**Background**
A consumer brand wants a robot vacuum cleaner for flats and small houses, made for it under contract. It should sell in the lower middle of the market. Buyers complain that cheap robots leave dirt in corners and get stuck under sofas. The brand already has a charging dock, which stays.

**Goals**
- Clean hard floors and short carpet unattended for 1 hour on a charge.
- Reach to within 20 mm of a square room corner.
- Travel at 0.3 m/s or more, with 1 kPa of suction.
- Hold 0.4 litre, or 0.15 kg, of dirt.
- Cross door sills 7 mm high, and stop at stairs.
- Notice a push of 10 N anywhere on the front.
- Let the owner change battery, filter and brushes with a cross-head screwdriver, without exposing the electronics.

**Constraints**
- Volume: 200,000 a year.
- Cost: at most 65 euros ex works, packed, without the dock.
- Size: pass under furniture 100 mm off the floor and through a gap of 400 mm.
- Mass: at most 3 kg.
- Load: an adult resting a foot on top, 300 N, anywhere over the middle or a wheel.
- Environment: dry indoor floors with hair, grit and fluff.
- Dock: 19 V, 0.6 A, through two sprung contacts 91 mm apart, 129.5 mm ahead of the robot's middle. They work between 8 and 11 mm above the floor. The positive contact is on the robot's right.
- Standards: IEC 60335-2-2 for the appliance, IEC 62133-2 for the cells.

---

**What the brief loads**

The robot will weigh about 2.6 kg, or 25.5 N. With 4 N on a front caster, each drive wheel carries (25.5 − 4)/2 = 10.7 N. A foot over one wheel raises that to about 310 N. The hardest drive case is the 7 mm sill.

**Getting into corners under a 100 mm sofa**

1. *A rounded-square body, 340 mm wide.* Two side brushes sweep 136 mm circles, centred 105.5 mm off the centre line and 114 mm ahead. With the robot in a corner, the brush centre is 85.4 mm from the corner, so 17.4 mm stays unswept. A round 340 mm body turns more easily. But the 52 mm dish round each brush hub would stick out 11 mm, and moving the brushes in leaves about 29 mm unswept. The price of the square is that its front corners swing on a 205 mm radius, so it must back off a wall before turning.

2. *No turret.* The top is at 89.5 mm. A laser turret 15 mm tall would break the 100 mm limit and strain the 65 euro cost. Wheel counts, a gyro, a bumper and infrared sensors steer instead. Cleaning paths are less orderly.

3. *The fan lies down.* Its case and motor measure 23.6 + 50 = 73.6 mm along the shaft, and there are 67 mm between floor and ceiling. So the shaft runs fore and aft behind the bin, and air leaves through 20 slots in the tail.

**Dirt path**

4. *Roller, 45° duct, bin, filter, fan.* The mouth is 205 mm wide, and the side brushes reach to 37.5 mm from the centre line, well inside it. The bin stands between the wheels and lifts out under the lid. Walls in the upper shell close its well off from the electronics. Foam gaskets seal the bin to duct and fan.

5. *Fan.* A 52 mm impeller at 16,000 rpm has a tip speed of π × 0.052 × 267 = 43.6 m/s. Taking ½ρv² gives 1.1 kPa.

6. *Roller and side brushes.* The roller motor gives 0.008 × 7.33 × 0.73 = 0.043 N m at 1,090 rpm, or 1.9 N at the bristle tips. Each side brush has 0.036 N m at 136 rpm, or 0.5 N at 68 mm. Carpet drag has to be measured. Current sensing cuts a jammed drive.

**Wheels that climb and carry a foot**

7. *Swinging gear arms with the motor on the pivot.* A motor inboard of the tyre on the axle line would end 82 mm from the centre, inside the bin's 92 mm half width. On the pivot, 53 mm behind the axle, it clears the bin and its leads barely move. The arm drops the wheel 21 mm. Its spring pulls 12.7 N on a 30 mm horn, giving 12.7 × 30/53 = 7 N at the tyre. That is less than the 10.7 N carried, so the arm rests on its upper stop.

8. *Drive.* Three stages give 52.6:1, 96 rpm and 0.36 m/s on 72 mm tyres. On the sill's edge the wheels carry nearly all the weight, so climbing takes 25.5/2 × 0.036 × 0.59 = 0.27 N m per wheel. Rated torque is 0.115 N m and stall torque 0.69 N m, so the climb is a short overload. It also needs a friction coefficient of 0.74.

9. *Axle.* The tyre's middle is 8 mm from the middle of a sintered bush. At 310 N the 5.97 mm journal sees 310 × 8/20.9 = 119 MPa, which cold-headed steel carries: even soft, it yields only at about 180 MPa.

10. *Foot load.* Ribs under the upper shell stand 0.1 mm above each wheel housing, so the load goes into the housing, the arm's stop and the wheel.

11. *Nose weight.* Battery and fan sit behind the axle. Ten steel plates, 203 g in all, add 0.203 × 9.81 × 160/137 = 2.3 N to the caster. Without them it would carry under 2 N. Ramps on the caster holder and round the charging pads lead the nose over sills.

**Feeling the room**

12. *A bumper from 12 to 89.5 mm high* covers the nose and stands ahead of both shells. Without the thin apron at its foot it would end at 19.3 mm, and anything lower would meet the lower shell's rounded edge unfelt. The apron's back lies 2.6 mm inside the outline and comes up to 3.7 mm further in, 6.3 mm in all, so the shell's rim behind it is trimmed to 7 mm inside. The bumper moves 3 mm on two sprung posts. The springs take 4 N at rest and 5.5 N at 2.7 mm. The switches are 290 mm apart, so a corner knock works one. The stops beside the springs land 0.7 mm later than those at the ends, because the middle bends.

13. *Three cliff sensors* sit at the nose and ahead of each wheel. Three obstacle sensors and one wall sensor look through a dark window.

**Price in the parts**

14. *Shared, simple drives.* All six motors are brushed. Five carry the same 12-tooth brass pinion, and one compound gear serves both wheels and the roller.

15. *Power.* Four 18650 cells give 14.4 × 2.6 = 37.4 Wh. The pack is bought with its protection board.

**Making**

- Shells, lid, bumper, bin and ducts: moulded ABS. Shell walls are 2.5 mm, with 2° draft on the skin and 0.6° on most ribs. The hollow between the bumper's apron and its rounded foot takes a slide in the mould.
- Wheel arms: moulded PC-ABS for toughness. They are handed, which costs a second set of tools.
- Gears: moulded acetal and nylon, with hobbed brass pinions on the motors. Gear cases for roller and side brushes: nylon.
- Sensor windows: moulded polycarbonate. Tyres and brush hubs: TPE, moulded onto hub and tufts.
- Axles and caster stem: cold-headed steel. Pads and weights: stamped steel.
- Gaskets, flap, felts and battery cushion: die cut.
- Bought: motors, battery, switches, filter, bushes, bristles, pins, magnets and screws.

**Wiring and assembly**

The main board lies over the caster and the front of the roller chamber, with 21 sockets, most of them along its edges. Leads from the rear run beside the bin's well. The two from the top have slack loops, so they can be plugged in before closing.

1. Build the gear drives and fan.
2. Fit pads, weights, cliff sensors and caster to the lower shell.
3. Add side brush drives, wall sensor and bumper switches, then slide the bumper on from the front.
4. Screw in the roller chamber, then the arms, housings and springs.
5. Seat fan, battery socket and main board, and plug in the leads.
6. Fit keypad, bin, lid and trim ring to the upper shell, plug in its two leads, and close the body with six screws from below.
7. Turn over and fit battery, hatch, roller, guard and side brushes.

For service, the filter comes out through the lid and the roller behind two finger latches. The battery is under two screws, and each side brush is held by one.

**Check against the brief**

The larger pack and heavier nose named below are not yet in the model: it still has the room and hatch for 18650 cells, and ten plates.

- Run time: missed with every drive at its rating, 2.6 Ah/3.5 A = 0.74 h. At an average of 35 W a new pack lasts 37.4/35 = 1.07 h. Before release the pack's room and hatch must grow to take four 21700 cells of 5 Ah, which give 5/3.5 = 1.4 h when new, proved by running a pack down at 3.5 A. Price, ageing, the longer charge and the caster's load have to be worked out. About 100 g more in the pack takes 0.1 × 9.81 × 70/137 = 0.5 N off the caster. On the edge of a 7 mm sill the wheels bear 21.3 mm ahead of the axle, and the robot's weight lies 4 × 137/25.5 = 21.5 mm ahead, so the nose has nothing to spare. The larger pack brings that down to 3.5 × 137/26.5 = 18.1 mm, and 0.15 kg of dirt over the axle, by itself, to 4 × 137/27 = 20.3 mm. Either would lift the nose, so more steel must go into it.
- Corner: met with the robot against both walls, 17.4 mm; how close it steers is to be tested.
- Speed: met at rated load, 0.36 m/s.
- Suction: 1.1 kPa calculated; to be tested.
- Dirt: about 0.5 litre of room beside the filter; usable fill to be tested.
- Sill: each wheel's torque suffices. The sloped ribs under the roller's guard hang to 4.8 mm above the floor, so they slide over a 7 mm sill; grip, drag and the nose's balance on the edge, with the bin full too, are to be tested once the nose is heavier.
- Stairs: to be tested going forward. No sensor looks down at the tail, so the robot may back only over floor that it has just crossed.
- Bumper: reaches down to 12 mm. Lower still, the shell is a ramp flatter than 25°, 13 mm behind the apron, and a push there goes unfelt. That misses "anywhere on the front": the apron must reach lower, or the buyer be asked to except this strip. With the wheels on a 7 mm sill and the caster past it, the apron dips 7 × 56/137 = 2.9 mm and still hangs 9.1 mm above the floor. How it clears a sill in use and the dock's contacts, which work up to 11 mm, is to be tried. At rest the bumper's lower lip ends 0.2 mm ahead of the shell's trimmed rim and 0.3 mm above it, so a low push might tip it against the rim's edge and go unfelt; that is to be tried too. At the height of the springs a push needs about 8.5 N head-on, estimated with the switches; to be tested, apron, top edge and corners included.
- Owner service: met. Two cross-head screws free the battery, one each side brush, none the filter or roller, and walls keep the electronics covered.
- Size: met, 89.5 mm high and 347 mm wide over the brushes.
- Mass: estimated at about 2.6 kg as modelled; the larger pack adds about 0.1 kg, and the steel for the nose comes on top. To be weighed with both against the 3 kg allowed.
- Foot load: axle calculated; plastic arms, housings and lid to be tested.
- Dock: met for the pads, 9.2 mm above the floor at the given places; charging to be tested.
- Standards: to be tested.
- Floors and dirt: felts guard the roller's ends, and the gears run in closed cases. Pick-up from hard floor and short carpet, and wear from hair, grit and fluff, are to be tested.
- Volume: the number of tools for 200,000 a year has to be worked out.
- Cost: not costed; parts, tools, assembly and packing have to be priced before release. The 65 euros decided against the laser and for brushed motors and shared gears.

Weak spots I accept: the dead weight in the nose, the backing off before turns, and a fan gasket that the bin rubs each time it is lifted.

design.py (build123d, millimetres) builds the pieces and their assembly, and ends with product, the parts list, where each made piece names the folder of its shop programs. Its other words: bodies: what moves as one, the first standing still; joins: how the copies of a body hold; joints: a tree, each at 0 in the pose drawn; after: joints that move first; holds_by: the pair that keeps a setting, or hand, or load; stops: copies that meet at the end of a range; couples: gears, screws, belts and cables; followers: pushed along until they touch; rolls: how it runs on the floor; springs: their two ends; cables: drawn only; order: each copy with the way it comes from, and how far; show: about six seconds of the product at work; comes_out: pulls right out; along: threaded on before the wire is fixed; limbs: a latch, tab or flap that bends as part of its piece; yearly: how many are made in a year; spec: the ratings, loads, sizes and flows of such a product; drives: what moves each axis; tools: tool points with their payload. Part 1 of 4:

FILE: design.py
"""Robot vacuum cleaner with a rounded-square body. It stands on its wheels, nose toward -y; its left side is +x."""

import functools
import math
from collections import namedtuple
from itertools import accumulate

from build123d import *


Gear = namedtuple("Gear", "module teeth shift")
Motor = namedtuple("Motor", "can length shaft shaft_length boss boss_height screw_pitch thread rpm rated stall")
SIDES = (1, -1)  # left, right

# Moulding and fastening
WALL, THIN = 2.5, 2  # walls of the shells, and of the other mouldings
DRAFT, RIB_DRAFT = 1, 0.6
GAP = 0.3  # round a cover in its opening
BOSS, PILOT, CLEAR = 6.8, 2.3, 3.2  # for 2.9 thread-forming screws
SMALL_BOSS, SMALL_PILOT, SMALL_CLEAR = 5.4, 1.75, 2.5  # for 2.2 thread-forming screws
PIN, PIN_LENGTH, PIN_PLAY = 2, 16, 0.1  # gear pins
LEAD_IN = 0.4  # chamfer at the mouth of a bore
PRESS, LIGHT_PRESS = 0.05, 0.02  # interference; the lighter one for the pins in PC-ABS, which blind holes keep
GEAR_ROOM, GEAR_PLAY, GEAR_COLLAR = 10.7, 0.2, 0.3  # depth inside a two-level gear case, end play, thrust collar

# Body
WIDTH, FLANK_R, CORNER_R = 340, 320, 100
BELLY, BILGE_R, LOWER_INSET = 10, 22, 1.2  # floor clearance, round under the rim, lower shell inside the outline
FLOOR = BELLY + WALL
SEAM, DECK, TOP = 40, 82, 89  # heights of the shells' joint, the upper shell and the lid
SHOULDER_R, SKIN_DRAFT = 16, 2
CEILING = DECK - WALL
TOWER_BORE, TOWER_TOP = 7, 54
FRONT_TOWERS = [(45.5, -104.5), (-53.5, -105)]
TOWERS = [*FRONT_TOWERS, *[(side * x, y) for x, y in ((128.4, -29.2), (103.3, 124.2)) for side in SIDES]]
VENTS, VENT_PITCH, VENT_WIDTH, VENT_DEPTH, VENT_TOP = 20, 5.1, 2.7, 5.5, 38
SOUND_SLOTS, SWITCH_SLOTS = (-13.3, -8.8), (-33, -26.5, -20, -13.5)  # y, on the left and the right edge
MOP_X, MOP_WIDTH, MOP_RIBS = 61, 6.5, [(-5.5, -4, 0.6), (-1.5, 3, 2), (7.5, 9.3, 1)]  # from y, to y, height
LABEL = (-55, 55, -8.5, 33)
EDGE, NAIL_SCOOP = 0.6, (-64.5, 21, 3.5)  # bevel round the belly's openings; y, length and reach of the hollow beside the guard

# Top
TRIM_INSET, TRIM_R, LID_INSET = 17, 3, 58
TRIM_SCREWS = [(side * x, y) for x, y in ((46, -128), (134, 0), (62, 118)) for side in SIDES]
TRIM_SEAT = CEILING - 2
HINGE_Y, HINGE_Z, TRUNNION, TRUNNION_LENGTH, LID_OPENS = 119, 84.6, 5, 6, 115
TONGUE_IN, TONGUE_OUT = 8, 50  # two tongues, each with a trunnion at both ends
BAY_PLAY, BAY_WALL = 0.8, 1.8  # the well round the bin
NOTCH, NOTCH_FLOOR = (28, 16), 77  # a fingertip goes in ahead of the lid, and under it
LAMP, LAMP_D = (0, -139), 3
KEYS, KEY_D, KEY_FLANGE = [(side * 13, LAMP[1]) for side in SIDES], 11, 1
LID_MAGNET, BIN_MAGNET, CATCH_MAGNET, MAGNET_D, MAGNET_H = (0, -101), (0, -21.3), (-40, -96), 10, 3  # two work Hall switches; a pair keeps the lid shut
CATCH_Z, BIN_GUIDE_X = DECK - 1 - MAGNET_H, 52
KEY_BOARD, KEY_BOARD_Z = (-25, 25, -145, -32.8, 2), 71.2
KEY_BOARD_SCREWS = [(side * 20, y) for y in (-121, -48) for side in SIDES]
ROCKER_X, ROCKER_Y, ROCKER_Z, ROCKER_CUT, ROCKER_PANEL = -164.5, -24.5, 51, (13.5, 8.5), 1.8

# Bumper
BUMPER_END, BUMPER_WALL, BUMPER_TRAVEL = -39.5, 2.5, 3
NOSE_RIM, NOSE_TRIM, NOSE_INSET = 19, 7, 14  # behind the bumper the lower shell ends at this height; its rim and the deck lie so far inside the outline
BUMPER_FOOT, BUMPER_FOOT_R, BUMPER_TOP = NOSE_RIM + GAP, 7, TOP + 0.5  # from just over the lower shell's rim to the top edge
APRON_FOOT, APRON_INSET, APRON_WALL = 12, 1, 1.6  # hangs from the bumper's foot to just over a sill
BUMPER_LIPS = (6.8, NOSE_INSET - 0.5)  # its lower and its upper edge, inside the outline
GUIDE_X, GUIDE_Z, GUIDE_SEAT, GUIDE_END, GUIDE_WALL = 27, 46, -164, -146, 2  # sprung posts
GUIDE_FACE, STOP_RIBS = GUIDE_END - GUIDE_WALL - 0.1, (GUIDE_X - 5.9, GUIDE_X + 5.9)
STOP_RELIEF = 0.7  # the bumper bends, so its middle has so much more travel than its ends, which work the switches
END_REST = (152, 158.6, -47, -45)  # a rib backs each end of the bumper and leaves it room to yaw
BUMP_X, BUMP_Y = 145, -78  # bumper switches, far out so that a knock on a corner works them
BUMP_PRESSED = 5.95  # from a bumper switch's holes to its shelf at full travel
SHELF_X, SHELF_GUIDE, SHELF_PLAY = 136, (138.5, -91), 1.3  # each switch's shelf slides between two ribs, which keep the bumper level
PANE_END, PANE_Z, PANE_HEIGHT, PANE_DEPTH = -100, 57, 11, 1.8
EYES = [(0, -159), (66, -148), (-66, -148)]  # front faces of the obstacle boards
EYE_BOARD, EYE_SCREW_X, EYE_PITCH, EYE_TUNNEL = (28, 22), 10, 8, 6.6
EYE_BOARD_Z = GUIDE_Z - 3.5 + EYE_BOARD[1] / 2
WALL_EYE, WALL_EYE_TURN, WALL_EYE_WINDOW = (-129, -105), 210, (-149, -139)  # looks out of the right corner, to follow a wall
WALL_BOARD, WALL_SCREWS, WALL_OPTICS = (-12, 8, -13, 14, 2), [(-4, -9), (3, 10)], (3, 3.2)
BUMPER_SPRING = dict(wire=0.5, outer=7, active_coils=8, free_length=23)

# Battery
HATCH, HATCH_R, HATCH_EAR_D = (-78.4, -28.6, 54, 149.4), 5, 10
HATCH_SCREWS = [(-81.4, 66), (-39, 139.4)]
HATCH_SEAT = FLOOR + WALL
CELL, PACK_LENGTH = 18.7, 70  # four sleeved 18650 cells, two by two
PACK_X, PACK_Y = (HATCH[0] + HATCH[1]) / 2, 94
PACK_TOP = TOWER_TOP - THIN
PLUG_ROOM, PLUG_ROOF, PLUG_AT, PLUG_CUT = (-73, -50.5, 126, 144.5), 36, (-62, 138), (12.9, 7.2)  # behind the pack, under the hatch

# Charging pads and cliff sensors
PAD_X, PAD_Y, PAD_SIZE, PAD_R, PAD_SHEET = 45.5, -129.5, (32, 21.5), 5, 0.4
PAD_TAB, PAD_TAB_LENGTH, PAD_REACH = 6, 7, {1: 1, -1: 3.6}  # the tabs key the two poles
BEZEL, BEZEL_R, BEZEL_Z, RAMP = (46.5, 35), 13, 9.2, 25  # its edge is a ramp for door sills, and the pad lies flush in it
PAD_SEAT = BEZEL_Z + PAD_SHEET
CLIFFS = [((0, -153.7), 0), ((141.7, -48.5), 90), ((-141.7, -48.5), -90)]
CLIFF_POCKET, CLIFF_LENS, CLIFF_ROOF, CLIFF_BOARD_Z = (36, 16), (32, 7.4), 16, 25
CLIFF_BAFFLE, CLIFF_OPTICS, CLIFF_WEDGE = 2, 5, 28  # a prism under each optic turns its axis by 17 degrees, so that the two cross on the floor
CLIFF_BOARD, CLIFF_SCREWS = (-16.5, 16.5, -5.5, 10.3, 3.5), [(-13.5, 7.4), (13.5, 7.4)]

# Balance weights against the pack and the fan: they keep 4 N on the caster and the pads
WEIGHT, WEIGHT_T, WEIGHT_PLATES, WEIGHT_HOLES, WEIGHT_HOLE = (28, 32, 4), 3, 5, [(0, -9.5), (0, 9.5)], 3.4
WEIGHT_X, WEIGHT_Y, WEIGHT_Z = 52.5, -136, 20
WEIGHT_SCREWS = [(side * WEIGHT_X, WEIGHT_Y + y) for side in SIDES for _, y in WEIGHT_HOLES]

# Caster
CASTER_Y, CASTER_WELL, CASTER_TRAIL, CASTER_D, CASTER_WIDTH, CASTER_NOTCHES, HOLDER_D, HOLDER_TOP = -120.5, 40.6, 7.5, 21, 15, 8, 37, 20
CASTER_ROOF, CASTER_SOCKET_TOP, CASTER_PIN, CASTER_PIN_LENGTH = 31.8, 50, 3, 24
STEM_D, STEM_FOOT, STEM_LENGTH, STEM_KNURL, STEM_GROOVE, CLIP_T = 4, 24.6, 28, 6.4, 3.2, 0.6
THRUST_RING, CLIP_PLAY = 6, 0.5  # the weight rests on a narrow ring, and the clip runs free
STEM_GROOVE_AT = CASTER_SOCKET_TOP + CLIP_PLAY - STEM_FOOT

# Motors: torques in N m
WHEEL_MOTOR = Motor(24.4, 30.8, 2, 10, 6.4, 1.5, 17, 3, 6000, 0.003, 0.018)
ROLLER_MOTOR = Motor(27.7, 37.8, 2, 12, 10, 2, 16, 2.5, 9500, 0.008, 0.05)
BRUSH_MOTOR = Motor(24.4, 18.4, 2, 8, 6, 1.2, 17, 2, 8000, 0.001, 0.0055)
FAN_MOTOR = Motor(35.8, 50, 3.17, 14, 13, 4.5, 25, 3, 19000, 0.012, 0.075)
LOADED, MESH_EFFICIENCY = 0.84, 0.9  # share of the free speed at rated torque; of one moulded stage

# Gears
PINION, PINION_WIDTH, PINION_BORE, PINION_LEAD_IN = Gear(0.5, 12, 0.3), 4.5, WHEEL_MOTOR.shaft + 0.03, 0.3  # reamed, and bonded on all five geared motors
FIRST_WHEEL, FIRST_PINION = Gear(0.5, 48, -0.3), Gear(0.7, 12, 0.3)
SECOND_WHEEL, SECOND_PINION = Gear(0.7, 44, -0.3), Gear(0.8, 12, 0.3)
AXLE_GEAR = Gear(0.8, 43, -0.3)
IDLER, ROLLER_GEAR, IDLER_WIDTH, ROLLER_GEAR_TAIL = Gear(0.7, 32, -0.3), Gear(0.7, 22, 0.3), 5, 2.2
BRUSH_WHEEL = Gear(0.5, 44, -0.3)

# Drive wheels; points are (y, z), but the housing's screws are (x, y)
TYRE_X, TYRE_D, TYRE_WIDTH, RIM_D, BLOCKS, TREAD_DEPTH, TREAD_RIB = 122.8, 72, 20, 62, 24, 2, 3.6
AXLE = (24, TYRE_D / 2)
PIVOT, DROP = (77, SEAM), 24
WELL_IN, WELL_STEP, WELL_OUT, WELL_FRONT, WELL_NOTCH, WELL_REAR = 109.5, 144, 155, -21.5, -9.5, 68.5
POCKET_REAR, POCKET_CORNER, LEDGE_Z, HOUSING_ROOF = 93, 148.8, 18, 62
ARM_X, ARM_CROWN = 133.8, 151.5
ARM_FLOOR = ARM_X + THIN
ARM_SEAM = ARM_FLOOR + GEAR_ROOM
ARM_SCREWS = [(1, 36), (41, 14), (45, HOUSING_ROOF - 3), (68, 24.5)]
SLEEVE_D, SLEEVE_END, JOURNAL_D, ARM_TRUNNION, SADDLE_X = 29.8, 106, 28, 8, 152
HORN_FACE, HORN_LENGTH, HORN_X, PEG_END = -5, 32, 120, 144  # as it stands at full drop
SPRING_X, HOOK_Y, HOOK_BAR = 141.5, 6.7, 3.6  # the spring's hook on the housing
ARM_SPRING = dict(wire=0.9, outer=8, active_coils=44, free_length=54.5)
DROP_SWITCH_X = 127
HOUSING_SCREWS, HOUSING_WALLS = [(101.4, -13), (101.4, 52), (128, 101.2)], (0, 0, -90)  # and the way from each to the wall
HOUSING_EAR, HOUSING_SPIGOT = 3.5, (4.8, 1.2)  # each boss has a spigot, which locates its ear
AXLE_START, AXLE_STEPS = 114, [(5, 10), (5.97, 12), (6.4, 6.4), (4, 4.8)]  # diameter and length: hub seat, journal, gear seat, tail
AXLE_BUSH, AXLE_COLLAR = (6, 10, 10), (8, 1)  # the gear is pressed up to the collar
ENCODER_X, ENCODER_BOARD, ENCODER_BORE, TAB_HOLE, ENCODER_DISC, ENCODER_POLES = 101.2, (-13, 22, -12, 12, 4), 4, 2.5, (14, 2.5), 14

# Roller, guard and duct
ROLLER = (-62, 23)
CORE_D, CORE_BORE, CORE_HALF, BRISTLE_R = 16, 10.4, 100.5, 22.8  # the tufts are 0.8 longer, and the floor bends them
ROWS, ROW_ANGLE, CHEVRON, STRIP_WIDTH, STRIP_DEPTH = 4, 233, 4.4, 3.3, 1.3  # each row swings so far to either side
TUFT_D, TUFT_FIRST, TUFT_PITCH, TUFT_COUNT = 1.8, 4.6, 3.3, 29
GUARD_HALF, GUARD_FRONT, GUARD_REAR, GUARD_R = 120.7, -92, -24, 6
GUARD_TAIL = [(107, GUARD_REAR), (39, -21.5), (19.5, -13.2)]
MOUTH, RIB_PITCH, RIB_WIDTH = (-102.5, 102.5, -86.3, -42.4), 59, 5
SQUEEGEE_HALF, SQUEEGEE_ROOT, SQUEEGEE_FLANGE = 106.7, 3, 1.2
STUDS, STUD_D, STUD_HEAD, STUD_BORE, CARRIER_Z = [(-64.7, -27.5), (0, -24.8), (64.7, -27.5)], 3.8, 5.2, 1.8, 7.6
CARRIER_SEAT = BELLY - SQUEEGEE_FLANGE + 0.15  # squeezes the flange
LATCH_X, LATCH_WIDTH, LATCH_POCKET, GUARD_TAB_X = 56, 16, (23.4, -24.5, -13.5), 32
CHAMBER_R, CHAMBER_ENDS, CHAMBER_EAR_Z = 25, (-119, 103), 20
CHAMBER_SCREWS = [(side * x, y) for x, y in ((62, -96), (88, -24)) for side in SIDES]
DUCT_HALF, DUCT_HEIGHT, DUCT_LENGTH, DUCT_SLOPE = 36, 20, 50, 45
ROLLER_MOTOR_AT, ROLLER_LUGS = (-47, 63), [(-82, 50), (-38.3, 39)]
ROLLER_CASE_X = CHAMBER_ENDS[1] + THIN
ROLLER_SEAM = ROLLER_CASE_X + THIN + GEAR_ROOM
ROLLER_CASE_SCREWS = [(-76.5, 30), (-33.5, 53.5), (-63, 74)]
END_FLANGE, FELT, DRIVE_SQUARE, BLOCK_WIDTH, END_BUSH = 1.5, 1, 6, 6, (3, 6, 6)
BLOCK_X = -(CORE_HALF + END_FLANGE + FELT)

# Side brushes
BRUSH_X, BRUSH_Y, BRUSH_R, BRUSH_TURN = 105.5, -114, 68, 11
DISH, DISH_FLOOR, DISH_Z = 52, 32, 15.5  # each hub lies in a dish, above the edge of a sill
HUB_D, HUB_ARM_R, HUB_ARM_WIDTH, HUB_Z, STRAND, STRAND_Z = 23.4, 21, 8.5, (8.4, 14.4), 1.1, 12.1
TUFT_SLOPE = 15  # unbent, the tips would end 3.5 under the floor
BRUSH_SHAFT, BRUSH_SQUARE, BRUSH_SEAT, BRUSH_NOSE, BRUSH_NOSE_Z = 7, 4.8, 11.4, 12, 17.3
BRUSH_CASE_R, BRUSH_CASE_Z, BRUSH_SEAM, BRUSH_EAR_R, BRUSH_CASE_TURN = 23.8, 24, 40.3, 28, 24
BRUSH_GEAR_WIDTH, BRUSH_LEVEL, BRUSH_PIN_LENGTH = 3.4, 4.1, 20
BRUSH_PIN_FOOT = BRUSH_SEAM + 1 - BRUSH_PIN_LENGTH

# Bin, filter and fan
BIN_HALF, BIN_FRONT, BIN_WALL_Y, BIN_REAR, BIN_RIM, BIN_WALL = 92, -30, -5, 50, 75, 1.8
BIN_CATCH, BIN_CATCH_Y, BIN_TAB = 14, 14, 9  # the cover's hooks: length, place, and the finger tab under each
BIN_SCALLOP, BIN_FOOT = (9, 22), (2.5, 7)  # room for a fingertip behind each tab; the bevel that leads the bin in
GASKET, GASKET_SQUEEZED, FILTER_FOAM, FILTER_FOAM_SQUEEZED = 4, 2.7, 3, 2
FAN_X, FAN_Y, FAN_Z, FAN_LAND = 30, 52.7, 45, 0.5
OUTLET, FILTER_FRAME, FILTER_KEY = (72, 36), (84, 58, 10), 2
FAN_PLATE, FAN_CASE_D, FAN_CASE_LENGTH, FAN_EYE = (96, 64), 62, 21.6, 26
FAN_SCREWS = [(x, y) for x in (-24, 24) for y in (-23, 23)]
IMPELLER_D, IMPELLER_BACK, BLADES, BLADE_ANGLE, SHROUD_SLOPE, SHROUD_Z = 52, 16.6, 7, 22, 20, 5.6  # 43 m/s at the tips: 1.1 kPa
MOUNT_Y, MOUNT_D, MOUNT_WIDTH, SADDLE_SCREW_X = 113, 44, 13, 28
EXHAUST_HALF, EXHAUST_BEND, EXHAUST_MOUTH, FAN_LEAD_Y = 39.5, 135, (54.5, 156), 128  # walls from the fan to the slots in the tail

# Die-cut sheet: (length, width, corner radius) or a diameter
DUCT_GASKET, DUCT_GASKET_HOLE = (2 * DUCT_HALF + 8, DUCT_HEIGHT + 8, 6), (2 * DUCT_HALF - 1, DUCT_HEIGHT - 1, 2)
FAN_GASKET, FAN_GASKET_HOLE = (OUTLET[0] + 12, OUTLET[1] + 12, 9), (*OUTLET, 3)
FILTER_GASKET, FILTER_GASKET_HOLE = (*FILTER_FRAME[:2], 2), (FILTER_FRAME[0] - 8, FILTER_FRAME[1] - 8, 2)
FLAP, FLAP_FILM, CUSHION, CUSHION_FOAM, FELT_D, FELT_BORE = (2 * DUCT_HALF + 5, DUCT_HEIGHT + 6, 1), 0.5, (30, 60, 2), 3, 19, 8.6

# Main board and its sockets (x, y, pins, turn)
MAIN_BOARD, BOARD_T, SOCKET_HEIGHT = (-70, 70, -134, -62, 3), 1.6, 6
CASTER_POSTS, CHAMBER_POSTS = [(side * 15, -128) for side in SIDES], [(side * 64, -78) for side in SIDES]
SOCKETS = {
    "roller": (59, -67, 2, 0), "left wheel": (44, -67, 6, 0), "left drop": (30, -67, 2, 0), "fan": (20, -67, 2, 0), "keys": (3, -67, 7, 0),
    "battery": (-43, -79, 3, 0), "right drop": (-30, -67, 2, 0), "right wheel": (-44, -67, 6, 0), "switch": (-59, -68.5, 2, 0),
    "left brush": (65, -90, 2, 90), "left cliff": (65, -103, 4, 90), "left eye": (65, -120, 5, 90), "wall": (-54, -120, 4, 0),
    "right brush": (-66, -90, 2, 90), "right cliff": (-65, -103, 4, 90), "right eye": (-65, -120, 5, 90),
    "left bump": (52, -129, 2, 0), "dock": (30, -129, 3, 0), "front eye": (0, -129, 5, 0), "front cliff": (-30, -129, 4, 0), "right bump": (-52, -129, 2, 0),
}
SOCKET_PITCH, POWER_SOCKETS = 2, {"fan": 2.5, "roller": 2.5, "left brush": 2.5, "right brush": 2.5, "battery": 3.96, "switch": 3.96}  # JST PH; XH and VH
CLIFF_SOCKET, EYE_SOCKET, WALL_SOCKET, ENCODER_SOCKET, KEY_SOCKET = (0, 6.5), (0, -3), (-8, 2), (17, 0), (20, -88)

# Subminiature microswitch, 13 x 6
SWITCH_CASE, SWITCH_FOOT, SWITCH_HOLES, SWITCH_HINGE, SWITCH_LEVER, SWITCH_LIFT, SWITCH_PRESSED = (12.8, 6.5, 5.8), 1.5, 6.5, (-5.4, 5.3), 10.8, 12.5, 6.1


def polar(radius, angle, centre=(0, 0)):
    return centre[0] + radius * math.cos(math.radians(angle)), centre[1] + radius * math.sin(math.radians(angle))


def bearing_of(start, end):
    return math.degrees(math.atan2(end[1] - start[1], end[0] - start[0]))


def turned(point, angle, centre=(0, 0)):
    """A point, given about a centre, after a turn by the angle."""
    return polar(math.hypot(*point), bearing_of((0, 0), point) + angle, centre)


def apart(a, b):
    """Centre distance of two gears."""
    return a.module * (a.teeth + b.teeth) / 2


def tip(gear):
    return gear.module * (gear.teeth / 2 + 1 + gear.shift)


def between(p, from_p, q, from_q):
    """The centre that lies at these distances from p and q, left of the line from p to q."""
    span = math.dist(p, q)
    return polar(from_p, bearing_of(p, q) + math.degrees(math.acos((from_p**2 + span**2 - from_q**2) / (2 * from_p * span))), p)


def in_mesh(centres, meshes, first=0):
    """The angle of each shaft of a train at which its teeth lie in the gaps of the one before."""
    angles = [first]
    for p, q, (a, b) in zip(centres, centres[1:], meshes):
        line = bearing_of(p, q)
        angles.append(line + 180 + 180 / b.teeth - (angles[-1] - line) * a.teeth / b.teeth)
    return angles


# Gear trains, each from its output to its motor
WHEEL_MESHES = [(AXLE_GEAR, SECOND_PINION), (SECOND_WHEEL, FIRST_PINION), (FIRST_WHEEL, PINION)]
SECOND_AT = polar(apart(*WHEEL_MESHES[0]), -3, AXLE)
FIRST_AT = between(SECOND_AT, apart(*WHEEL_MESHES[1]), PIVOT, apart(*WHEEL_MESHES[2]))
WHEEL_TRAIN = [AXLE, SECOND_AT, FIRST_AT, PIVOT]
ROLLER_MESHES = [(ROLLER_GEAR, IDLER), (IDLER, FIRST_PINION), (FIRST_WHEEL, PINION)]
IDLER_AT = polar(apart(*ROLLER_MESHES[0]), 92, ROLLER)
COMPOUND_AT = between(IDLER_AT, apart(*ROLLER_MESHES[1]), ROLLER_MOTOR_AT, apart(*ROLLER_MESHES[2]))
ROLLER_TRAIN = [ROLLER, IDLER_AT, COMPOUND_AT, ROLLER_MOTOR_AT]
BRUSH_MESHES = [(BRUSH_WHEEL, PINION)] * 3
BRUSH_CENTRE = (apart(BRUSH_WHEEL, PINION) / math.sqrt(2), 0)
BRUSH_TRAIN = [polar(BRUSH_CENTRE[0], angle, BRUSH_CENTRE) for angle in (180, 270, 0, 90)]
BRUSH_EARS = [polar(BRUSH_EAR_R, angle, BRUSH_CENTRE) for angle in (0, 180)]
BRUSH_COVER_SCREWS = [polar(BRUSH_CASE_R + 1.6, angle, BRUSH_CENTRE) for angle in (-45, 45)]
BRUSH_CASE_ANGLE = {1: 180 + BRUSH_CASE_TURN, -1: -BRUSH_CASE_TURN}
BRUSH_MOUNTS = [turned(ear, BRUSH_CASE_ANGLE[side], (side * BRUSH_X, BRUSH_Y)) for side in SIDES for ear in BRUSH_EARS]

WHEEL_MOTOR_TURN = bearing_of(PIVOT, FIRST_AT) - 90  # each motor's two screws stand clear of the first gear
ROLLER_MOTOR_TURN = bearing_of(ROLLER_MOTOR_AT, COMPOUND_AT) - 90
BRUSH_MOTOR_TURN = bearing_of(BRUSH_TRAIN[3], BRUSH_TRAIN[2]) - 90
PEG_AT = turned((HORN_FACE + SMALL_BOSS / 2, HORN_LENGTH), -DROP, PIVOT)
DROP_SWITCH_Y, BUMP_Z = PIVOT[0] + HORN_FACE - SWITCH_PRESSED, GUIDE_Z - SWITCH_CASE[2] / 2
HOUSING_TOP = HOUSING_ROOF + THIN
CLIFF_BOSSES = [turned(screw, turn, at) for at, turn in CLIFFS for screw in CLIFF_SCREWS]
WALL_POSTS = [turned(screw, WALL_EYE_TURN, WALL_EYE) for screw in WALL_SCREWS]
SADDLE_SCREWS = [(FAN_X + side * SADDLE_SCREW_X, MOUNT_Y) for side in SIDES]
TUFTS = [side * x for side in SIDES for k in range(TUFT_COUNT) if abs((x := TUFT_FIRST + k * TUFT_PITCH) - RIB_PITCH) > RIB_WIDTH / 2 + TUFT_D]
DUCT = Plane((0, *ROLLER), x_dir=(1, 0, 0), z_dir=(0, *polar(1, DUCT_SLOPE)))  # z runs up the duct, y points to its floor
INLET_SEAT = DUCT_LENGTH + GASKET_SQUEEZED


# Outlines


def discs(diameter, *spots):
    with BuildSketch() as sketch:
        with Locations(*(spots or [(0, 0)])):
            Circle(diameter / 2)
    return sketch.sketch


def oblong(x0, x1, y0, y1, radius=0, grow=0):
    with BuildSketch() as sketch:
        with Locations(((x0 + x1) / 2, (y0 + y1) / 2)):
            Rectangle(abs(x1 - x0) + 2 * grow, abs(y1 - y0) + 2 * grow)
        if radius:
            fillet(sketch.vertices(), radius + grow)
    return sketch.sketch


def centred(length, width, radius=0, grow=0, at=(0, 0)):
    return oblong(at[0] - length / 2, at[0] + length / 2, at[1] - width / 2, at[1] + width / 2, radius, grow)


def corners(*points, rounds=None, grow=0):
    """A polygon; rounds gives a radius for each corner, by its number."""
    with BuildSketch() as sketch:
        with BuildLine():
            Polyline(*points, close=True)
        make_face()
        for k, radius in (rounds or {}).items():
            fillet(sketch.vertices().sort_by_distance((*points[k], 0))[0], radius)
        if grow:
            offset(amount=grow, kind=Kind.INTERSECTION)
    return sketch.sketch


def wrapped(*circles, grow=0):
    """The outline of a band drawn tight round circles, each (centre, radius)."""
    outermost = [max(circles, key=lambda c: Vector(c[0]).dot(Vector(polar(1, angle))) + c[1]) for angle in range(360)]
    ring = [c for k, c in enumerate(outermost) if c != outermost[k - 1]]
    normals = [bearing_of(p, q) - math.degrees(math.acos((r - s) / math.dist(p, q))) for (p, r), (q, s) in zip(ring, ring[1:] + ring[:1])]
    with BuildSketch() as sketch:
        with BuildLine():
            for k, (centre, radius) in enumerate(ring):
                start, sweep = normals[k - 1], (normals[k] - normals[k - 1]) % 360
                ThreePointArc(*[polar(radius + grow, start + share * sweep, centre) for share in (0, 0.5, 1)])
                after, next_radius = ring[(k + 1) % len(ring)]
                Line(polar(radius + grow, normals[k], centre), polar(next_radius + grow, normals[k], after))
        make_face()
    return sketch.sketch


def several(*outlines):
    return Sketch([face for outline in outlines for face in outline.faces()])


def both_sides(outline):
    return several(outline, outline.mirror(Plane.YZ))


def at_cliffs(outline):
    return several(*[Location(at, turn) * outline for at, turn in CLIFFS])


def plan(inset=0):
    """The body from above: four flanks and four corners, all arcs."""
    back = FLANK_R - WIDTH / 2
    corner = (math.sqrt(2 * (FLANK_R - CORNER_R) ** 2 - back**2) - back) / 2
    blend = polar(FLANK_R - inset, bearing_of((-back, 0), (corner, corner)), (-back, 0))
    flank = [(blend[0], -blend[1]), (WIDTH / 2 - inset, 0), blend]
    bend = [blend, polar(CORNER_R - inset, 45, (corner, corner)), blend[::-1]]
    with BuildSketch() as sketch:
        with BuildLine():
            for quarter in range(4):
                for arc in (flank, bend):
                    ThreePointArc(*[turned(point, 90 * quarter) for point in arc])
        make_face()
    return sketch.sketch


def toothed(gear):
    """Involute teeth of 20 degrees, one of them on +x. The wheels give most of the backlash."""
    pressure, pitch_r = math.radians(20), gear.module * gear.teeth / 2
    base, root = pitch_r * math.cos(pressure), tip(gear) - 2.25 * gear.module
    thickness = gear.module * (math.pi / 2 + 2 * gear.shift * math.tan(pressure) - (0.05 if gear.shift > 0 else 0.15))
    involute = lambda angle: math.tan(angle) - angle
    half = lambda r: math.degrees(thickness / 2 / pitch_r + involute(pressure) - involute(math.acos(min(base / r, 1))))
    foot, step = max(base, root), 360 / gear.teeth
    radii = (foot, (foot + tip(gear)) / 2, tip(gear))
    edges = []
    for angle in (k * step for k in range(gear.teeth)):
        for hand in SIDES:
            edges.append(Edge.make_three_point_arc(*[polar(r, angle + hand * half(r)) for r in radii]))
            if foot > root:
                edges.append(Edge.make_line(polar(root, angle + hand * half(foot)), polar(foot, angle + hand * half(foot))))
        edges.append(Edge.make_line(*[polar(tip(gear), angle + hand * half(tip(gear))) for hand in SIDES]))
        edges.append(Edge.make_line(polar(root, angle + half(foot)), polar(root, angle + step - half(foot))))
    return Sketch([Face(Wire(edges))])


# Features, for use inside BuildPart


def pull(outline, start, end, draft=DRAFT, on=Plane.XY, mode=Mode.ADD):
    """Extrudes an outline from one level of a plane to another; its sides lean in by the draft."""
    way = on.z_dir * (end - start)
    faces = [face if face.normal_at().dot(way) > 0 else -face for face in (on.offset(start) * outline).faces()]
    return extrude(faces, abs(end - start), taper=draft, mode=mode)


def sink(outline, start, end, draft=DRAFT, on=Plane.XY):
    """A pocket or hole, widest at its start."""
    return pull(outline, start, end, draft, on, Mode.SUBTRACT)


def lead_in(diameter, spots, face, way, on=Plane.XY, size=LEAD_IN):
    """A chamfer at the mouths of bores that run this way from a face."""
    return sink(discs(diameter + 2 * size, *spots), face, face + way * size, 45, on)


def spin(*points, rounds=None, mode=Mode.ADD):
    """Revolves a profile of (radius, z) about z."""
    return revolve(Plane.XZ * corners(*points, rounds=rounds), Axis.Z, mode=mode)


def lean(height, draft=DRAFT):
    return height * math.tan(math.radians(draft))


# Skin


@functools.cache
def bowl(depth, top=SEAM):
    """The lower body, at this depth under its skin."""
    with BuildPart() as body:
        pull(plan(LOWER_INSET + depth), SEAM, BELLY + depth, SKIN_DRAFT)
        fillet(body.edges().group_by(Axis.Z)[0], BILGE_R - depth)
        if top > SEAM:
            pull(plan(LOWER_INSET + depth), SEAM, top, 0)
    return body.part


@functools.cache
def crown(depth):
    """The upper body, at this depth under its skin."""
    with BuildPart() as body:
        pull(plan(depth), SEAM, DECK - depth, SKIN_DRAFT)
        fillet(body.edges().group_by(Axis.Z)[-1], SHOULDER_R - depth)
    return body.part


def guard_outline(grow=0):
    half = [(GUARD_HALF, GUARD_FRONT), (GUARD_HALF, GUARD_REAR), *GUARD_TAIL]
    return corners(*half, *[(-x, y) for x, y in half[::-1]], rounds=dict.fromkeys((0, 1, 8, 9), GUARD_R), grow=grow)


def hatch_outline(grow=0):
    x, y = HATCH_SCREWS[0]
    with BuildSketch() as sketch:
        add(oblong(*HATCH, HATCH_R, grow))
        add(wrapped(((x, y), HATCH_EAR_D / 2), ((x + HATCH_EAR_D, y), HATCH_EAR_D / 2), grow=grow))
    return sketch.sketch


def well_outline(grow=0, closed=False):
    """The left wheel's opening; closed: with the covered room behind it."""
    rear = [(POCKET_CORNER, POCKET_REAR), (WELL_IN, POCKET_REAR)] if closed else [(WELL_IN, WELL_REAR)]
    front = [(WELL_IN, WELL_FRONT), (WELL_STEP, WELL_FRONT), (WELL_STEP, WELL_NOTCH), (WELL_OUT, WELL_NOTCH), (WELL_OUT, WELL_REAR)]
    return corners(*front, *rear, rounds={1: 6, 3: 4}, grow=grow)


def lens_outline(grow=0):
    """One half of a cliff window, from the baffle outward."""
    x, y = CLIFF_LENS[0] / 2, CLIFF_LENS[1] / 2
    root = CLIFF_BAFFLE / 2 + 0.1
    return corners((root, -y), (x - 4, -y), (x, -0.8), (x, 0.8), (x - 4, y), (root, y), grow=grow)


def pad_tabs(side):
    """Each tab of a pad: its direction, and how far out its outer face stands."""
    return [(angle, PAD_SIZE[k % 2] / 2 + PAD_REACH[side]) for k, angle in enumerate((0, 90, 180, 270))]


def along_flank(outline, facing, places):
    """Copies of an outline along a flank; its +x points outward from the body's edge."""
    back = polar(WIDTH / 2 - FLANK_R, facing)
    angles = [facing + math.degrees(math.asin(place / FLANK_R)) for place in places]
    return several(*[Location(polar(FLANK_R, angle, back), angle) * outline for angle in angles])


def vent_slots():
    with BuildPart() as slots:
        places = [(k - (VENTS - 1) / 2) * VENT_PITCH for k in range(VENTS)]
        pull(along_flank(oblong(-VENT_DEPTH, 1, -VENT_WIDTH / 2, VENT_WIDTH / 2), 90, places), BELLY + 6, VENT_TOP, RIB_DRAFT)
    return slots.part


def pack_room(grow=0):
    return centred(2 * CELL + 2, PACK_LENGTH + 2.4, 3, grow, (PACK_X, PACK_Y))


def switch_pins(x, y):
    return discs(2 - PIN_PLAY, (x - SWITCH_HOLES / 2, y), (x + SWITCH_HOLES / 2, y))


def wheel_well():
    with BuildPart() as well:
        pull(well_outline(), BELLY - 1, LEDGE_Z, RIB_DRAFT)
    return well.part


def saddles():
    """The left arm's two bearings, half in the lower shell and half in the housing."""
    with BuildPart() as bores:
        pull(discs(JOURNAL_D + 0.4, PIVOT), SLEEVE_END - 1, WELL_IN + 1, 0, Plane.YZ)
        pull(discs(ARM_TRUNNION + GAP, PIVOT), SADDLE_X - 1, WELL_OUT + 2.5, 0, Plane.YZ)
    return bores.part


def at_housing_screws(outline):
    return several(*[Location(at, way) * outline for at, way in zip(HOUSING_SCREWS, HOUSING_WALLS)])


def trunnion_block():
    return oblong(SADDLE_X, WELL_OUT, PIVOT[0] - 8, PIVOT[0] + 7)


def bay_foot(grow=0):
    """The bin's bay where the two shells meet."""
    return oblong(0.2 - BIN_HALF, BIN_HALF - 0.2, BIN_WALL_Y - 0.5, BIN_REAR - 0.2, grow=grow)


def fan_opening():
    """The gap in the bay's rear wall for the fan's gasket."""
    return centred(FAN_GASKET[0] + 2, 10, at=(FAN_X, BIN_REAR))


def exhaust_walls(root, edge):
    """One shell's share of the duct that leads the fan's air to the slots in the tail."""
    x, y = EXHAUST_MOUTH
    with BuildPart() as walls:
        for side in SIDES:
            flank = FAN_X + side * EXHAUST_HALF
            way = [(flank, FAN_Y + 2 * THIN), (flank, EXHAUST_BEND), (side * x, y), (side * x, WIDTH / 2)]
            for start, end in zip(way, way[1:]):
                pull(Location(start, bearing_of(start, end)) * oblong(-0.8, math.dist(start, end) + 0.8, -1.05, 1.05), root, edge, RIB_DRAFT)
    return walls.part


def lower_notch():
    """What the bumper takes from the lower shell's wall."""
    end = BUMPER_END + BUMPER_TRAVEL
    with BuildPart() as notch:
        pull(corners((-WIDTH, NOSE_RIM), (end, NOSE_RIM), (end + lean(SEAM - NOSE_RIM), SEAM), (-WIDTH, SEAM)), -WIDTH, WIDTH, 0, Plane.YZ)
    return notch.part


# Body


def lower_shell_fittings():
    """All that stands on the inside of the lower shell."""
    root, caster = BELLY, (0, CASTER_Y)
    with BuildPart() as curb:  # round a wheel's pocket
        pull(well_outline(2.9, True), root, SEAM, RIB_DRAFT)
        sink(well_outline(0.8, True), SEAM, root, RIB_DRAFT)
        pull(trunnion_block(), root, SEAM, RIB_DRAFT)
        pull(centred(TOWER_BORE + 3, 6, at=(TOWERS[2][0], WELL_FRONT - 4.5)), root, SEAM, RIB_DRAFT)  # ties the tower to it
        pull(discs(BOSS, *HOUSING_SCREWS), root, SEAM, RIB_DRAFT)
        pull(discs(HOUSING_SPIGOT[0], *HOUSING_SCREWS), SEAM, SEAM + HOUSING_SPIGOT[1] - 0.2, 3)
        pull(at_housing_screws(oblong(2, 6.2, -0.9, 0.9)), root, SEAM, RIB_DRAFT)
        pull(oblong(ARM_X, WELL_STEP + 1.5, WELL_FRONT - 1.5, -6), root, LEDGE_Z + THIN, 0)  # stone ledge
        pull(oblong(WELL_IN - 1.5, ARM_X + 1, WELL_FRONT + 3, WELL_FRONT + 5.5), root, LEDGE_Z + THIN, 0)  # tyre scraper
        add([wheel_well(), saddles()], mode=Mode.SUBTRACT)
    with BuildPart() as cradle:  # under the fan motor
        pull(centred(2 * SADDLE_SCREW_X - 3, MOUNT_WIDTH - 1, at=(FAN_X, MOUNT_Y)), root, FAN_Z, RIB_DRAFT)
        pull(wrapped(*[(at, BOSS / 2) for at in SADDLE_SCREWS]), root, FAN_Z, RIB_DRAFT)
        sink(centred(2 * SADDLE_SCREW_X - 7, MOUNT_WIDTH - 4.6, at=(FAN_X, MOUNT_Y)), FAN_Z, root, RIB_DRAFT)
        sink(discs(MOUNT_D - 0.6, (FAN_X, FAN_Z)), -MOUNT_Y - MOUNT_WIDTH, -MOUNT_Y + MOUNT_WIDTH, 0, Plane.XZ)
        for side in SIDES:  # grooves for the fan's plate
            pull(centred(5.4, 6.2, at=(FAN_X + side * (FAN_PLATE[0] / 2 - 0.4), FAN_Y + 1)), root, FAN_Z - 10, RIB_DRAFT)
        sink(centred(FAN_PLATE[0] + 0.7, 2.7, at=(FAN_X, FAN_Y + 1)), FAN_Z - 10, FAN_Z - FAN_PLATE[1] / 2, RIB_DRAFT)
    with BuildPart() as guide:  # for the bumper's post and switch
        pull(centred(15, GUIDE_WALL + 0.8, at=(GUIDE_X, GUIDE_END - GUIDE_WALL / 2 - 0.05)), root, GUIDE_Z + 4, RIB_DRAFT)
        pull(several(*[centred(2, 10.5, at=(x, GUIDE_END + 4.5)) for x in STOP_RIBS]), root, SEAM, RIB_DRAFT)
        pull(oblong(*END_REST), root, BUMPER_FOOT + BUMPER_FOOT_R, RIB_DRAFT)
        pull(centred(5, 2.4, at=SHELF_GUIDE), root, GUIDE_Z - SHELF_PLAY, RIB_DRAFT)
        sink(wrapped(((GUIDE_X, GUIDE_Z), 2.75), ((GUIDE_X, GUIDE_Z + 8), 3)), -GUIDE_END - 2, -GUIDE_END + 4, 0, Plane.XZ)
        pull(centred(12, 3.2, at=(BUMP_X, BUMP_Y)), root, BUMP_Z, RIB_DRAFT)
        pull(switch_pins(BUMP_X, BUMP_Y), BUMP_Z, BUMP_Z + 5, 0)
    with BuildPart() as ledge:  # under the hatch
        pull(hatch_outline(WALL), root, BELLY + BILGE_R, 0)
        add(bowl(2 * WALL), mode=Mode.SUBTRACT)
    with BuildPart() as exhaust:
        add(exhaust_walls(root, SEAM))
        sink(centred(8, 6, at=(FAN_X + EXHAUST_HALF, FAN_LEAD_Y)), SEAM, SEAM - 5)  # for the fan's lead
    with BuildPart() as fittings:
        pull(bay_foot(BAY_WALL + GAP), root, SEAM, RIB_DRAFT)  # the bay's lower walls locate the bin
        sink(bay_foot(), SEAM, root)
        sink(bay_foot(BAY_PLAY), SEAM, SEAM - 3, 18)
        sink(fan_opening(), SEAM, FAN_Z - FAN_GASKET[1] / 2 - 1)
        pull(both_sides(discs(3.6, (74, -12.5))), root, SEAM, RIB_DRAFT)
        pull(oblong(-GUARD_HALF - WALL, GUARD_HALF + WALL, ROLLER[0] + CHAMBER_R + THIN + 0.6, GUARD_TAIL[-1][1] + 2.8), root, HATCH_SEAT, 0)  # guard's seat
        sink(both_sides(well_outline(1.8)), root, HATCH_SEAT, 0)
        add([curb.part, curb.part.mirror(Plane.YZ), guide.part, guide.part.mirror(Plane.YZ), cradle.part, ledge.part, exhaust.part])
        pull(discs(TOWER_BORE + 4, *TOWERS), root, TOWER_TOP, RIB_DRAFT)
        pull(pack_room(WALL), root, TOWER_TOP)
        pull(oblong(*PLUG_ROOM, 3, WALL), root, PLUG_ROOF + THIN)
        pull(discs(HATCH_EAR_D + 4, *HATCH_SCREWS), root, HATCH_SEAT + THIN)
        pull(discs(BOSS, *HATCH_SCREWS), root, HATCH_SEAT + 10, RIB_DRAFT)
        pull(discs(CASTER_WELL + 2 * THIN, caster), root, CASTER_ROOF + WALL)
        pull(discs(STEM_D + 2 * WALL, caster), CASTER_ROOF, CASTER_SOCKET_TOP)
        pull(discs(SMALL_BOSS, *CASTER_POSTS), CASTER_ROOF, TOWER_TOP, RIB_DRAFT)
        pull(discs(SMALL_BOSS + 0.6, *WALL_POSTS), root, TOWER_TOP, RIB_DRAFT)
        pull(at_cliffs(centred(*CLIFF_POCKET, 6, 1.8)), root, CLIFF_ROOF + WALL)
        pull(discs(SMALL_BOSS - 0.6, *CLIFF_BOSSES), root, CLIFF_BOARD_Z, RIB_DRAFT)
        pull(discs(BOSS, *CHAMBER_SCREWS), root, CHAMBER_EAR_Z, RIB_DRAFT)
        pull(discs(BOSS, *WEIGHT_SCREWS), root, WEIGHT_Z, RIB_DRAFT)
        pull(discs(BOSS, *BRUSH_MOUNTS), root, BRUSH_CASE_Z + THIN, RIB_DRAFT)
        add(bowl(WALL / 2, TOP), mode=Mode.INTERSECT)
    return fittings.part


def make_lower_shell():
    brushes, caster = [(side * BRUSH_X, BRUSH_Y) for side in SIDES], (0, CASTER_Y)
    rim, middle = DISH / 2, DISH_FLOOR / 2
    with BuildPart() as dish:
        spin((0, DISH_Z), (middle, DISH_Z), (rim - 4, DISH_Z - 2), (rim + 1, BELLY - 1), (0, BELLY - 1), rounds={1: 10, 2: 5})
    with BuildPart() as dome:
        spin((0, DISH_Z + WALL), (middle + 0.4, DISH_Z + WALL), (rim - 2.8, DISH_Z + 0.2), (rim + 2.4, BELLY + 1), (0, BELLY + 1))
    with BuildPart() as domes:  # over the dishes
        with Locations(*brushes):
            add(dome.part)
        pull(discs(BRUSH_NOSE + 4, *brushes), DISH_Z + WALL, BRUSH_NOSE_Z + 3)
        sink(oblong(-WIDTH, WIDTH, ROLLER[0] - CHAMBER_R - THIN - 0.7, 0), SEAM, BELLY)
        add(bowl(WALL / 2), mode=Mode.INTERSECT)
    with BuildPart() as tongue:  # locates the upper shell
        pull(plan(WALL + 0.2), SEAM, SEAM + 2.5, 0)
        sink(plan(LOWER_INSET + WALL), SEAM, SEAM + 2.5, 0)
        sink(oblong(-WIDTH, WIDTH, -WIDTH, ROCKER_Y + 15), SEAM, SEAM + 2.5, 0)
    with BuildPart() as recess:
        pull(hatch_outline(GAP), BELLY - 1, BELLY + BILGE_R, 0)
        add(bowl(WALL), mode=Mode.SUBTRACT)
    with BuildPart() as shell:
        add(bowl(0))
        bezels = both_sides(centred(*BEZEL, BEZEL_R, lean(1, 90 - RAMP), (PAD_X, PAD_Y)))
        pull(bezels, BELLY + 1, BEZEL_Z, 90 - RAMP)
        pull(bezels, BELLY + 1, HATCH_SEAT, -50)  # runs out in the round of the nose
        add([bowl(WALL), lower_notch()], mode=Mode.SUBTRACT)
        sink(oblong(-WIDTH, WIDTH, -WIDTH, BUMPER_END) - plan(NOSE_TRIM), SEAM, BELLY, 0)  # room for the bumper's apron at full travel
        add(domes.part)
        add([wheel_well(), wheel_well().mirror(Plane.YZ)], mode=Mode.SUBTRACT)
        dropped = Location(PIVOT, DROP) * Pos(-PIVOT[0], -PIVOT[1]) * arm_outline(THIN + GAP)
        for side in SIDES:  # room for each arm at full drop
            sink(dropped, side * ARM_X, side * (ARM_SEAM + THIN + 0.5), 0, Plane.YZ)
        add(vent_slots(), mode=Mode.SUBTRACT)
        sink(along_flank(oblong(-8.6, -4.4, -1.2, 1.2), 0, SOUND_SLOTS), BELLY, BELLY + BILGE_R, RIB_DRAFT)
        sink(along_flank(oblong(-7.2, -4.6, -1.7, 1.7), 180, [-y for y in SWITCH_SLOTS]), BELLY, BELLY + BILGE_R, RIB_DRAFT)
        sink(oblong(*LABEL, 2), BELLY, BELLY + 0.3, 0)
        for start, end, height in MOP_RIBS:
            pull(both_sides(oblong(MOP_X - MOP_WIDTH / 2, MOP_X + MOP_WIDTH / 2, start, end)), BELLY, BELLY - height, 10)
        add([tongue.part, lower_shell_fittings()])

        # Pockets that open downward
        sink(guard_outline(GAP), BELLY - 1, FLOOR, 0)
        with Locations(*brushes):
            add(dish.part, mode=Mode.SUBTRACT)
        for side in SIDES:
            tabs = [Rot(Z=angle) * oblong(0, reach, -PAD_TAB / 2, PAD_TAB / 2, grow=0.15) for angle, reach in pad_tabs(side)]
            sink(Pos(side * PAD_X, PAD_Y) * (centred(*PAD_SIZE, PAD_R, 0.15) + tabs), BEZEL_Z, PAD_SEAT, 0)
        width, front, rear = LATCH_POCKET
        sink(both_sides(oblong(LATCH_X - width / 2, LATCH_X + width / 2, front, rear)), BELLY, BELLY + 1.2)
        sink(both_sides(oblong(LATCH_X - LATCH_WIDTH / 2 - GAP, LATCH_X + LATCH_WIDTH / 2 + GAP, front, rear)), BELLY, HATCH_SEAT)
        add(recess.part, mode=Mode.SUBTRACT)
        middle, length, reach = NAIL_SCOOP
        radius = (length**2 / 4 + reach**2) / (2 * reach)
        sink(discs(2 * radius, (GUARD_HALF + reach - radius, middle)), BELLY, BELLY + 1.2, 50)
        sink(several(*[centred(2, 3, at=(side * (PAD_TAB / 2 + 1) - PAD_X, PAD_Y - BEZEL[1] / 2 + 1)) for side in SIDES]), BEZEL_Z, BELLY, 10)
        wells = both_sides(oblong(WELL_IN, ARM_X, WELL_FRONT, WELL_REAR, grow=EDGE))
        for outline in (wells, oblong(*HATCH, HATCH_R, GAP + EDGE), at_cliffs(centred(*CLIFF_POCKET, 6, EDGE)), discs(TOWER_BORE + 2 * EDGE, *TOWERS), discs(CASTER_WELL + 2 * EDGE, caster)):
            sink(outline, BELLY, BELLY + 2 * EDGE, 35)
        sink(pack_room(), BELLY, PACK_TOP)
        sink(oblong(*PLUG_ROOM, 3), BELLY, PLUG_ROOF)
        sink(centred(*PLUG_CUT, at=PLUG_AT), PLUG_ROOF, PLUG_ROOF + THIN, 0)  # for the pack's socket
        sink(discs(HATCH_EAR_D, *HATCH_SCREWS), FLOOR - 1, HATCH_SEAT)
        sink(discs(TOWER_BORE, *TOWERS), BELLY, TOWER_TOP - WALL, RIB_DRAFT)
        sink(discs(CASTER_WELL, caster), BEZEL_Z, CASTER_ROOF)
        sink(at_cliffs(centred(*CLIFF_POCKET, 6)), BELLY, CLIFF_ROOF, 3)

        # Holes
        sink(at_cliffs(both_sides(lens_outline(0.1))), CLIFF_ROOF, CLIFF_ROOF + WALL, 0)
        pull(at_cliffs(centred(CLIFF_BAFFLE, CLIFF_LENS[1] + 3)), CLIFF_ROOF + WALL, CLIFF_BOARD_Z, RIB_DRAFT)  # shuts the emitter's light off from the receiver
        sink(discs(CLEAR, *TOWERS), TOWER_TOP - WALL, TOWER_TOP, 0)
        sink(discs(STEM_D + 0.15, caster), CASTER_ROOF, CASTER_SOCKET_TOP, 0)
        sink(discs(BRUSH_NOSE + GAP, *brushes), BRUSH_NOSE_Z + 3, DISH_Z, RIB_DRAFT)
        slots = [Location(polar(reach - 0.4, angle, (side * PAD_X, PAD_Y)), angle) * centred(1.1, PAD_TAB + 0.3) for side in SIDES for angle, reach in pad_tabs(side)]
        sink(several(*slots), BEZEL_Z, FLOOR + 1, 0)
        sink(discs(PILOT, *HATCH_SCREWS), HATCH_SEAT, HATCH_SEAT + 8.6, RIB_DRAFT)
        sink(both_sides(discs(PILOT, *HOUSING_SCREWS)), SEAM + HOUSING_SPIGOT[1], SEAM - 24, RIB_DRAFT)
        sink(discs(PILOT, *SADDLE_SCREWS), FAN_Z, FAN_Z - 22, RIB_DRAFT)
        sink(discs(PILOT, *CHAMBER_SCREWS), CHAMBER_EAR_Z, FLOOR - 0.4, RIB_DRAFT)
        sink(discs(PILOT, *BRUSH_MOUNTS[::2]), BRUSH_CASE_Z + THIN, FLOOR - 0.6, RIB_DRAFT)
        sink(discs(PILOT, *BRUSH_MOUNTS[1::2]), BRUSH_CASE_Z + THIN, DISH_Z + 1.6, RIB_DRAFT)
        sink(discs(PILOT, *WEIGHT_SCREWS), WEIGHT_Z, FLOOR - 0.2, RIB_DRAFT)
        sink(discs(SMALL_PILOT, *CLIFF_BOSSES), CLIFF_BOARD_Z, CLIFF_ROOF + WALL, RIB_DRAFT)
        sink(discs(SMALL_PILOT, *CASTER_POSTS, *WALL_POSTS), TOWER_TOP, TOWER_TOP - 16, RIB_DRAFT)
    return shell.part


def rocker_scoop(grow=0):
    """The hollow in the right side in which the main switch lies."""
    return oblong(-WIDTH / 2 - 5, ROCKER_X, ROCKER_Y - 9.5, ROCKER_Y + 9.5, grow=grow)


def rocker_opening():
    with BuildPart() as opening:
        pull(centred(*ROCKER_CUT, at=(ROCKER_Y, ROCKER_Z)), ROCKER_X + 3, -WIDTH, 0, Plane.YZ)
    return opening.part


def bumper_notch():
    """What the bumper takes from the upper shell."""
    end = BUMPER_END + BUMPER_TRAVEL
    with BuildPart() as notch:
        pull(corners((-WIDTH, SEAM), (end + lean(DECK - SEAM), SEAM), (end, DECK), (-WIDTH, DECK)), -WIDTH, WIDTH, 0, Plane.YZ)
        sink(plan(NOSE_INSET), DECK, SEAM)
    return notch.part

def bay_well(grow=0):
    """The room in which the bin hangs, with a pocket for each of its cover's hooks."""
    off = BAY_PLAY + grow
    slope, wall = sum(ROLLER) + (INLET_SEAT - off) * math.sqrt(2), BIN_WALL_Y - 0.5 - off  # y + z on the sloping wall
    with BuildPart() as well:
        pull(oblong(-BIN_HALF, BIN_HALF, BIN_FRONT, BIN_REAR, 5, off), DECK, SEAM + GAP)
        sink(corners((wall, 0), (wall, slope - wall), (BIN_FRONT - 4, slope - BIN_FRONT + 4), (BIN_FRONT - 4, 0)), -WIDTH, WIDTH, 0, Plane.YZ)
        pull(both_sides(centred(6.4, 19, 0, off, (BIN_HALF, BIN_CATCH_Y))), DECK, BIN_RIM - BIN_CATCH - BIN_TAB - 1 - off)
    return well.part


def finger_well(grow=0):
    return oblong(-NOTCH[0] / 2, NOTCH[0] / 2, LID_INSET - WIDTH / 2 - NOTCH[1], LID_INSET - WIDTH / 2 + 4, 6, grow)


def make_upper_shell():
    with BuildPart() as panel:
        pull(rocker_scoop(ROCKER_PANEL - 0.2), SEAM, DECK, -DRAFT)
        add(crown(WALL / 2), mode=Mode.INTERSECT)
    with BuildPart() as well:  # shuts the bay off from the electrics
        add(bay_well(BAY_WALL))
        sink(oblong(-DUCT_GASKET[0] / 2 - 1.5, DUCT_GASKET[0] / 2 + 1.5, BIN_FRONT - 5, 0), SEAM, BIN_RIM - 9)
        sink(fan_opening(), SEAM, FAN_Z + FAN_GASKET[1] / 2 + 1)
    with BuildPart() as prop:  # a foot on the lid bears straight on each wheel's housing, either side of the arm's spring
        pull(oblong(ARM_X, ARM_X + 2.2, 14, 50), CEILING + 1, HOUSING_TOP + 0.1, RIB_DRAFT)
        add(tyre_hood(THIN + 0.1), mode=Mode.SUBTRACT)
        pull(oblong(ARM_SEAM + 0.7, ARM_SEAM + 2.9, 28, 60), CEILING + 1, HOUSING_TOP + 0.1, RIB_DRAFT)
    with BuildPart() as exhaust:
        add(exhaust_walls(CEILING + 1, SEAM + GAP))
        add(crown(WALL / 2), mode=Mode.INTERSECT)
        sink(oblong(-WIDTH, WIDTH, EXHAUST_MOUTH[1] + 4, WIDTH), SEAM, SEAM + 3)  # clears the lower shell's tongue
    with BuildPart() as shell:
        add(crown(0))
        add(crown(WALL), mode=Mode.SUBTRACT)
        add(panel.part)
        sink(rocker_scoop(lean(DECK - ROCKER_Z)), DECK, SEAM + THIN)
        add([rocker_opening(), bumper_notch()], mode=Mode.SUBTRACT)
        add([well.part, prop.part, prop.part.mirror(Plane.YZ), exhaust.part])
        pull(centred(FAN_PLATE[0], 3, at=(FAN_X, FAN_Y + 0.5)), CEILING, FAN_Z + FAN_PLATE[1] / 2 + 0.2, 0)  # keeps the fan's plate down
        add(bay_well(), mode=Mode.SUBTRACT)
        pull(finger_well(THIN), CEILING, NOTCH_FLOOR - THIN, 3)
        sink(finger_well(), DECK, NOTCH_FLOOR, 3)
        pull(discs(BOSS, *TOWERS[2:]), CEILING, TOWER_TOP, RIB_DRAFT)
        pull(discs(BOSS, *FRONT_TOWERS), CEILING, TOWER_TOP + BOARD_T, RIB_DRAFT)
        sink(discs(PILOT, *TOWERS), TOWER_TOP, TOWER_TOP + 23, RIB_DRAFT)
        pull(discs(SMALL_BOSS, *KEY_BOARD_SCREWS), CEILING, KEY_BOARD_Z + BOARD_T, RIB_DRAFT)
        sink(discs(SMALL_PILOT, *KEY_BOARD_SCREWS), KEY_BOARD_Z + BOARD_T, CEILING, RIB_DRAFT)
        pull(both_sides(centred(5.4, 2.2, at=(GUIDE_X, GUIDE_END - GUIDE_WALL / 2 - 0.3))), CEILING, GUIDE_Z + 2.9, RIB_DRAFT)  # shuts the bumper's guides
        pull(both_sides(centred(4, 2.2, at=SHELF_GUIDE)), CEILING, GUIDE_Z + SHELF_PLAY, RIB_DRAFT)
        for x, y, seat in ((DROP_SWITCH_X, DROP_SWITCH_Y + 1.5, HOUSING_TOP), (BUMP_X - 2.5, BUMP_Y - 1.5, BUMP_Z)):  # keep the microswitches on their pins
            pull(both_sides(centred(5, 2.2, at=(x, y))), CEILING, seat + SWITCH_CASE[2] + 0.2, RIB_DRAFT)
        pull(both_sides(oblong(BIN_GUIDE_X - 3, BIN_GUIDE_X + 3, BIN_FRONT - 2, BIN_FRONT - 0.2)), BIN_RIM - 9, DECK, RIB_DRAFT)  # back the bin against the fan's gasket
        pull(discs(MAGNET_D + 3, CATCH_MAGNET), CEILING, CATCH_Z)
        sink(discs(MAGNET_D + 0.2, CATCH_MAGNET), CATCH_Z, CATCH_Z + MAGNET_H)
        pull(discs(SMALL_BOSS, *TRIM_SCREWS), CEILING, TRIM_SEAT)
        sink(several(discs(SMALL_CLEAR, *TRIM_SCREWS), discs(7, *KEYS, LAMP)), DECK, TRIM_SEAT, 0)
    return shell.part


def make_trim_ring():
    stop = HINGE_Y + (TOP - HINGE_Z) * math.tan(math.radians(LID_OPENS / 2))
    notch = (TONGUE_IN - 0.4, TONGUE_OUT + 0.4, HINGE_Y - 14, stop)  # the lid stops on its edge
    inner, reach = TONGUE_IN - TRUNNION_LENGTH, TONGUE_OUT + TRUNNION_LENGTH
    with BuildPart() as hollow:
        pull(plan(TRIM_INSET + WALL), DECK, TOP - WALL, 3)
        fillet(hollow.edges().group_by(Axis.Z)[-1], TRIM_R - WALL)
        for outline in (plan(LID_INSET - 0.5 - WALL), finger_well(THIN + 0.4), both_sides(oblong(*notch, grow=THIN)), centred(2 * reach, TRUNNION + 1, 0, THIN, (0, HINGE_Y))):
            sink(outline, TOP, DECK, 3)
    with BuildPart() as ring:
        pull(plan(TRIM_INSET), DECK, TOP, 3)
        fillet(ring.edges().group_by(Axis.Z)[-1], TRIM_R)
        add(hollow.part, mode=Mode.SUBTRACT)
        for outline in (plan(LID_INSET - 0.9), finger_well(0.4)):
            sink(outline, TOP, DECK, 3)
        sink(both_sides(oblong(*notch)), TOP, DECK)
        sink(corners((HINGE_Y - 8, HINGE_Z), (HINGE_Y - 4.2, TOP), (HINGE_Y - 8, TOP)), -TONGUE_IN, TONGUE_IN, 0, Plane.YZ)  # the lid's edge swings past here
        for side in SIDES:  # the deck shuts the trunnions in
            sink(wrapped(((HINGE_Y, HINGE_Z), TRUNNION / 2 + 0.15), ((HINGE_Y, DECK - 1), TRUNNION / 2 + GAP)), side * inner, side * reach, 0, Plane.YZ)
        pull(discs(SMALL_BOSS, *TRIM_SCREWS), TOP - WALL, DECK)
        sink(discs(SMALL_PILOT, *TRIM_SCREWS), DECK, TOP - 1, RIB_DRAFT)
        pull(several(discs(KEY_D + 3.4, *KEYS), discs(LAMP_D + 3.4, LAMP)), TOP - WALL, DECK + KEY_FLANGE)
        sink(several(discs(KEY_D + 0.8, *KEYS), discs(LAMP_D + 0.5, LAMP)), TOP, DECK)
    return ring.part
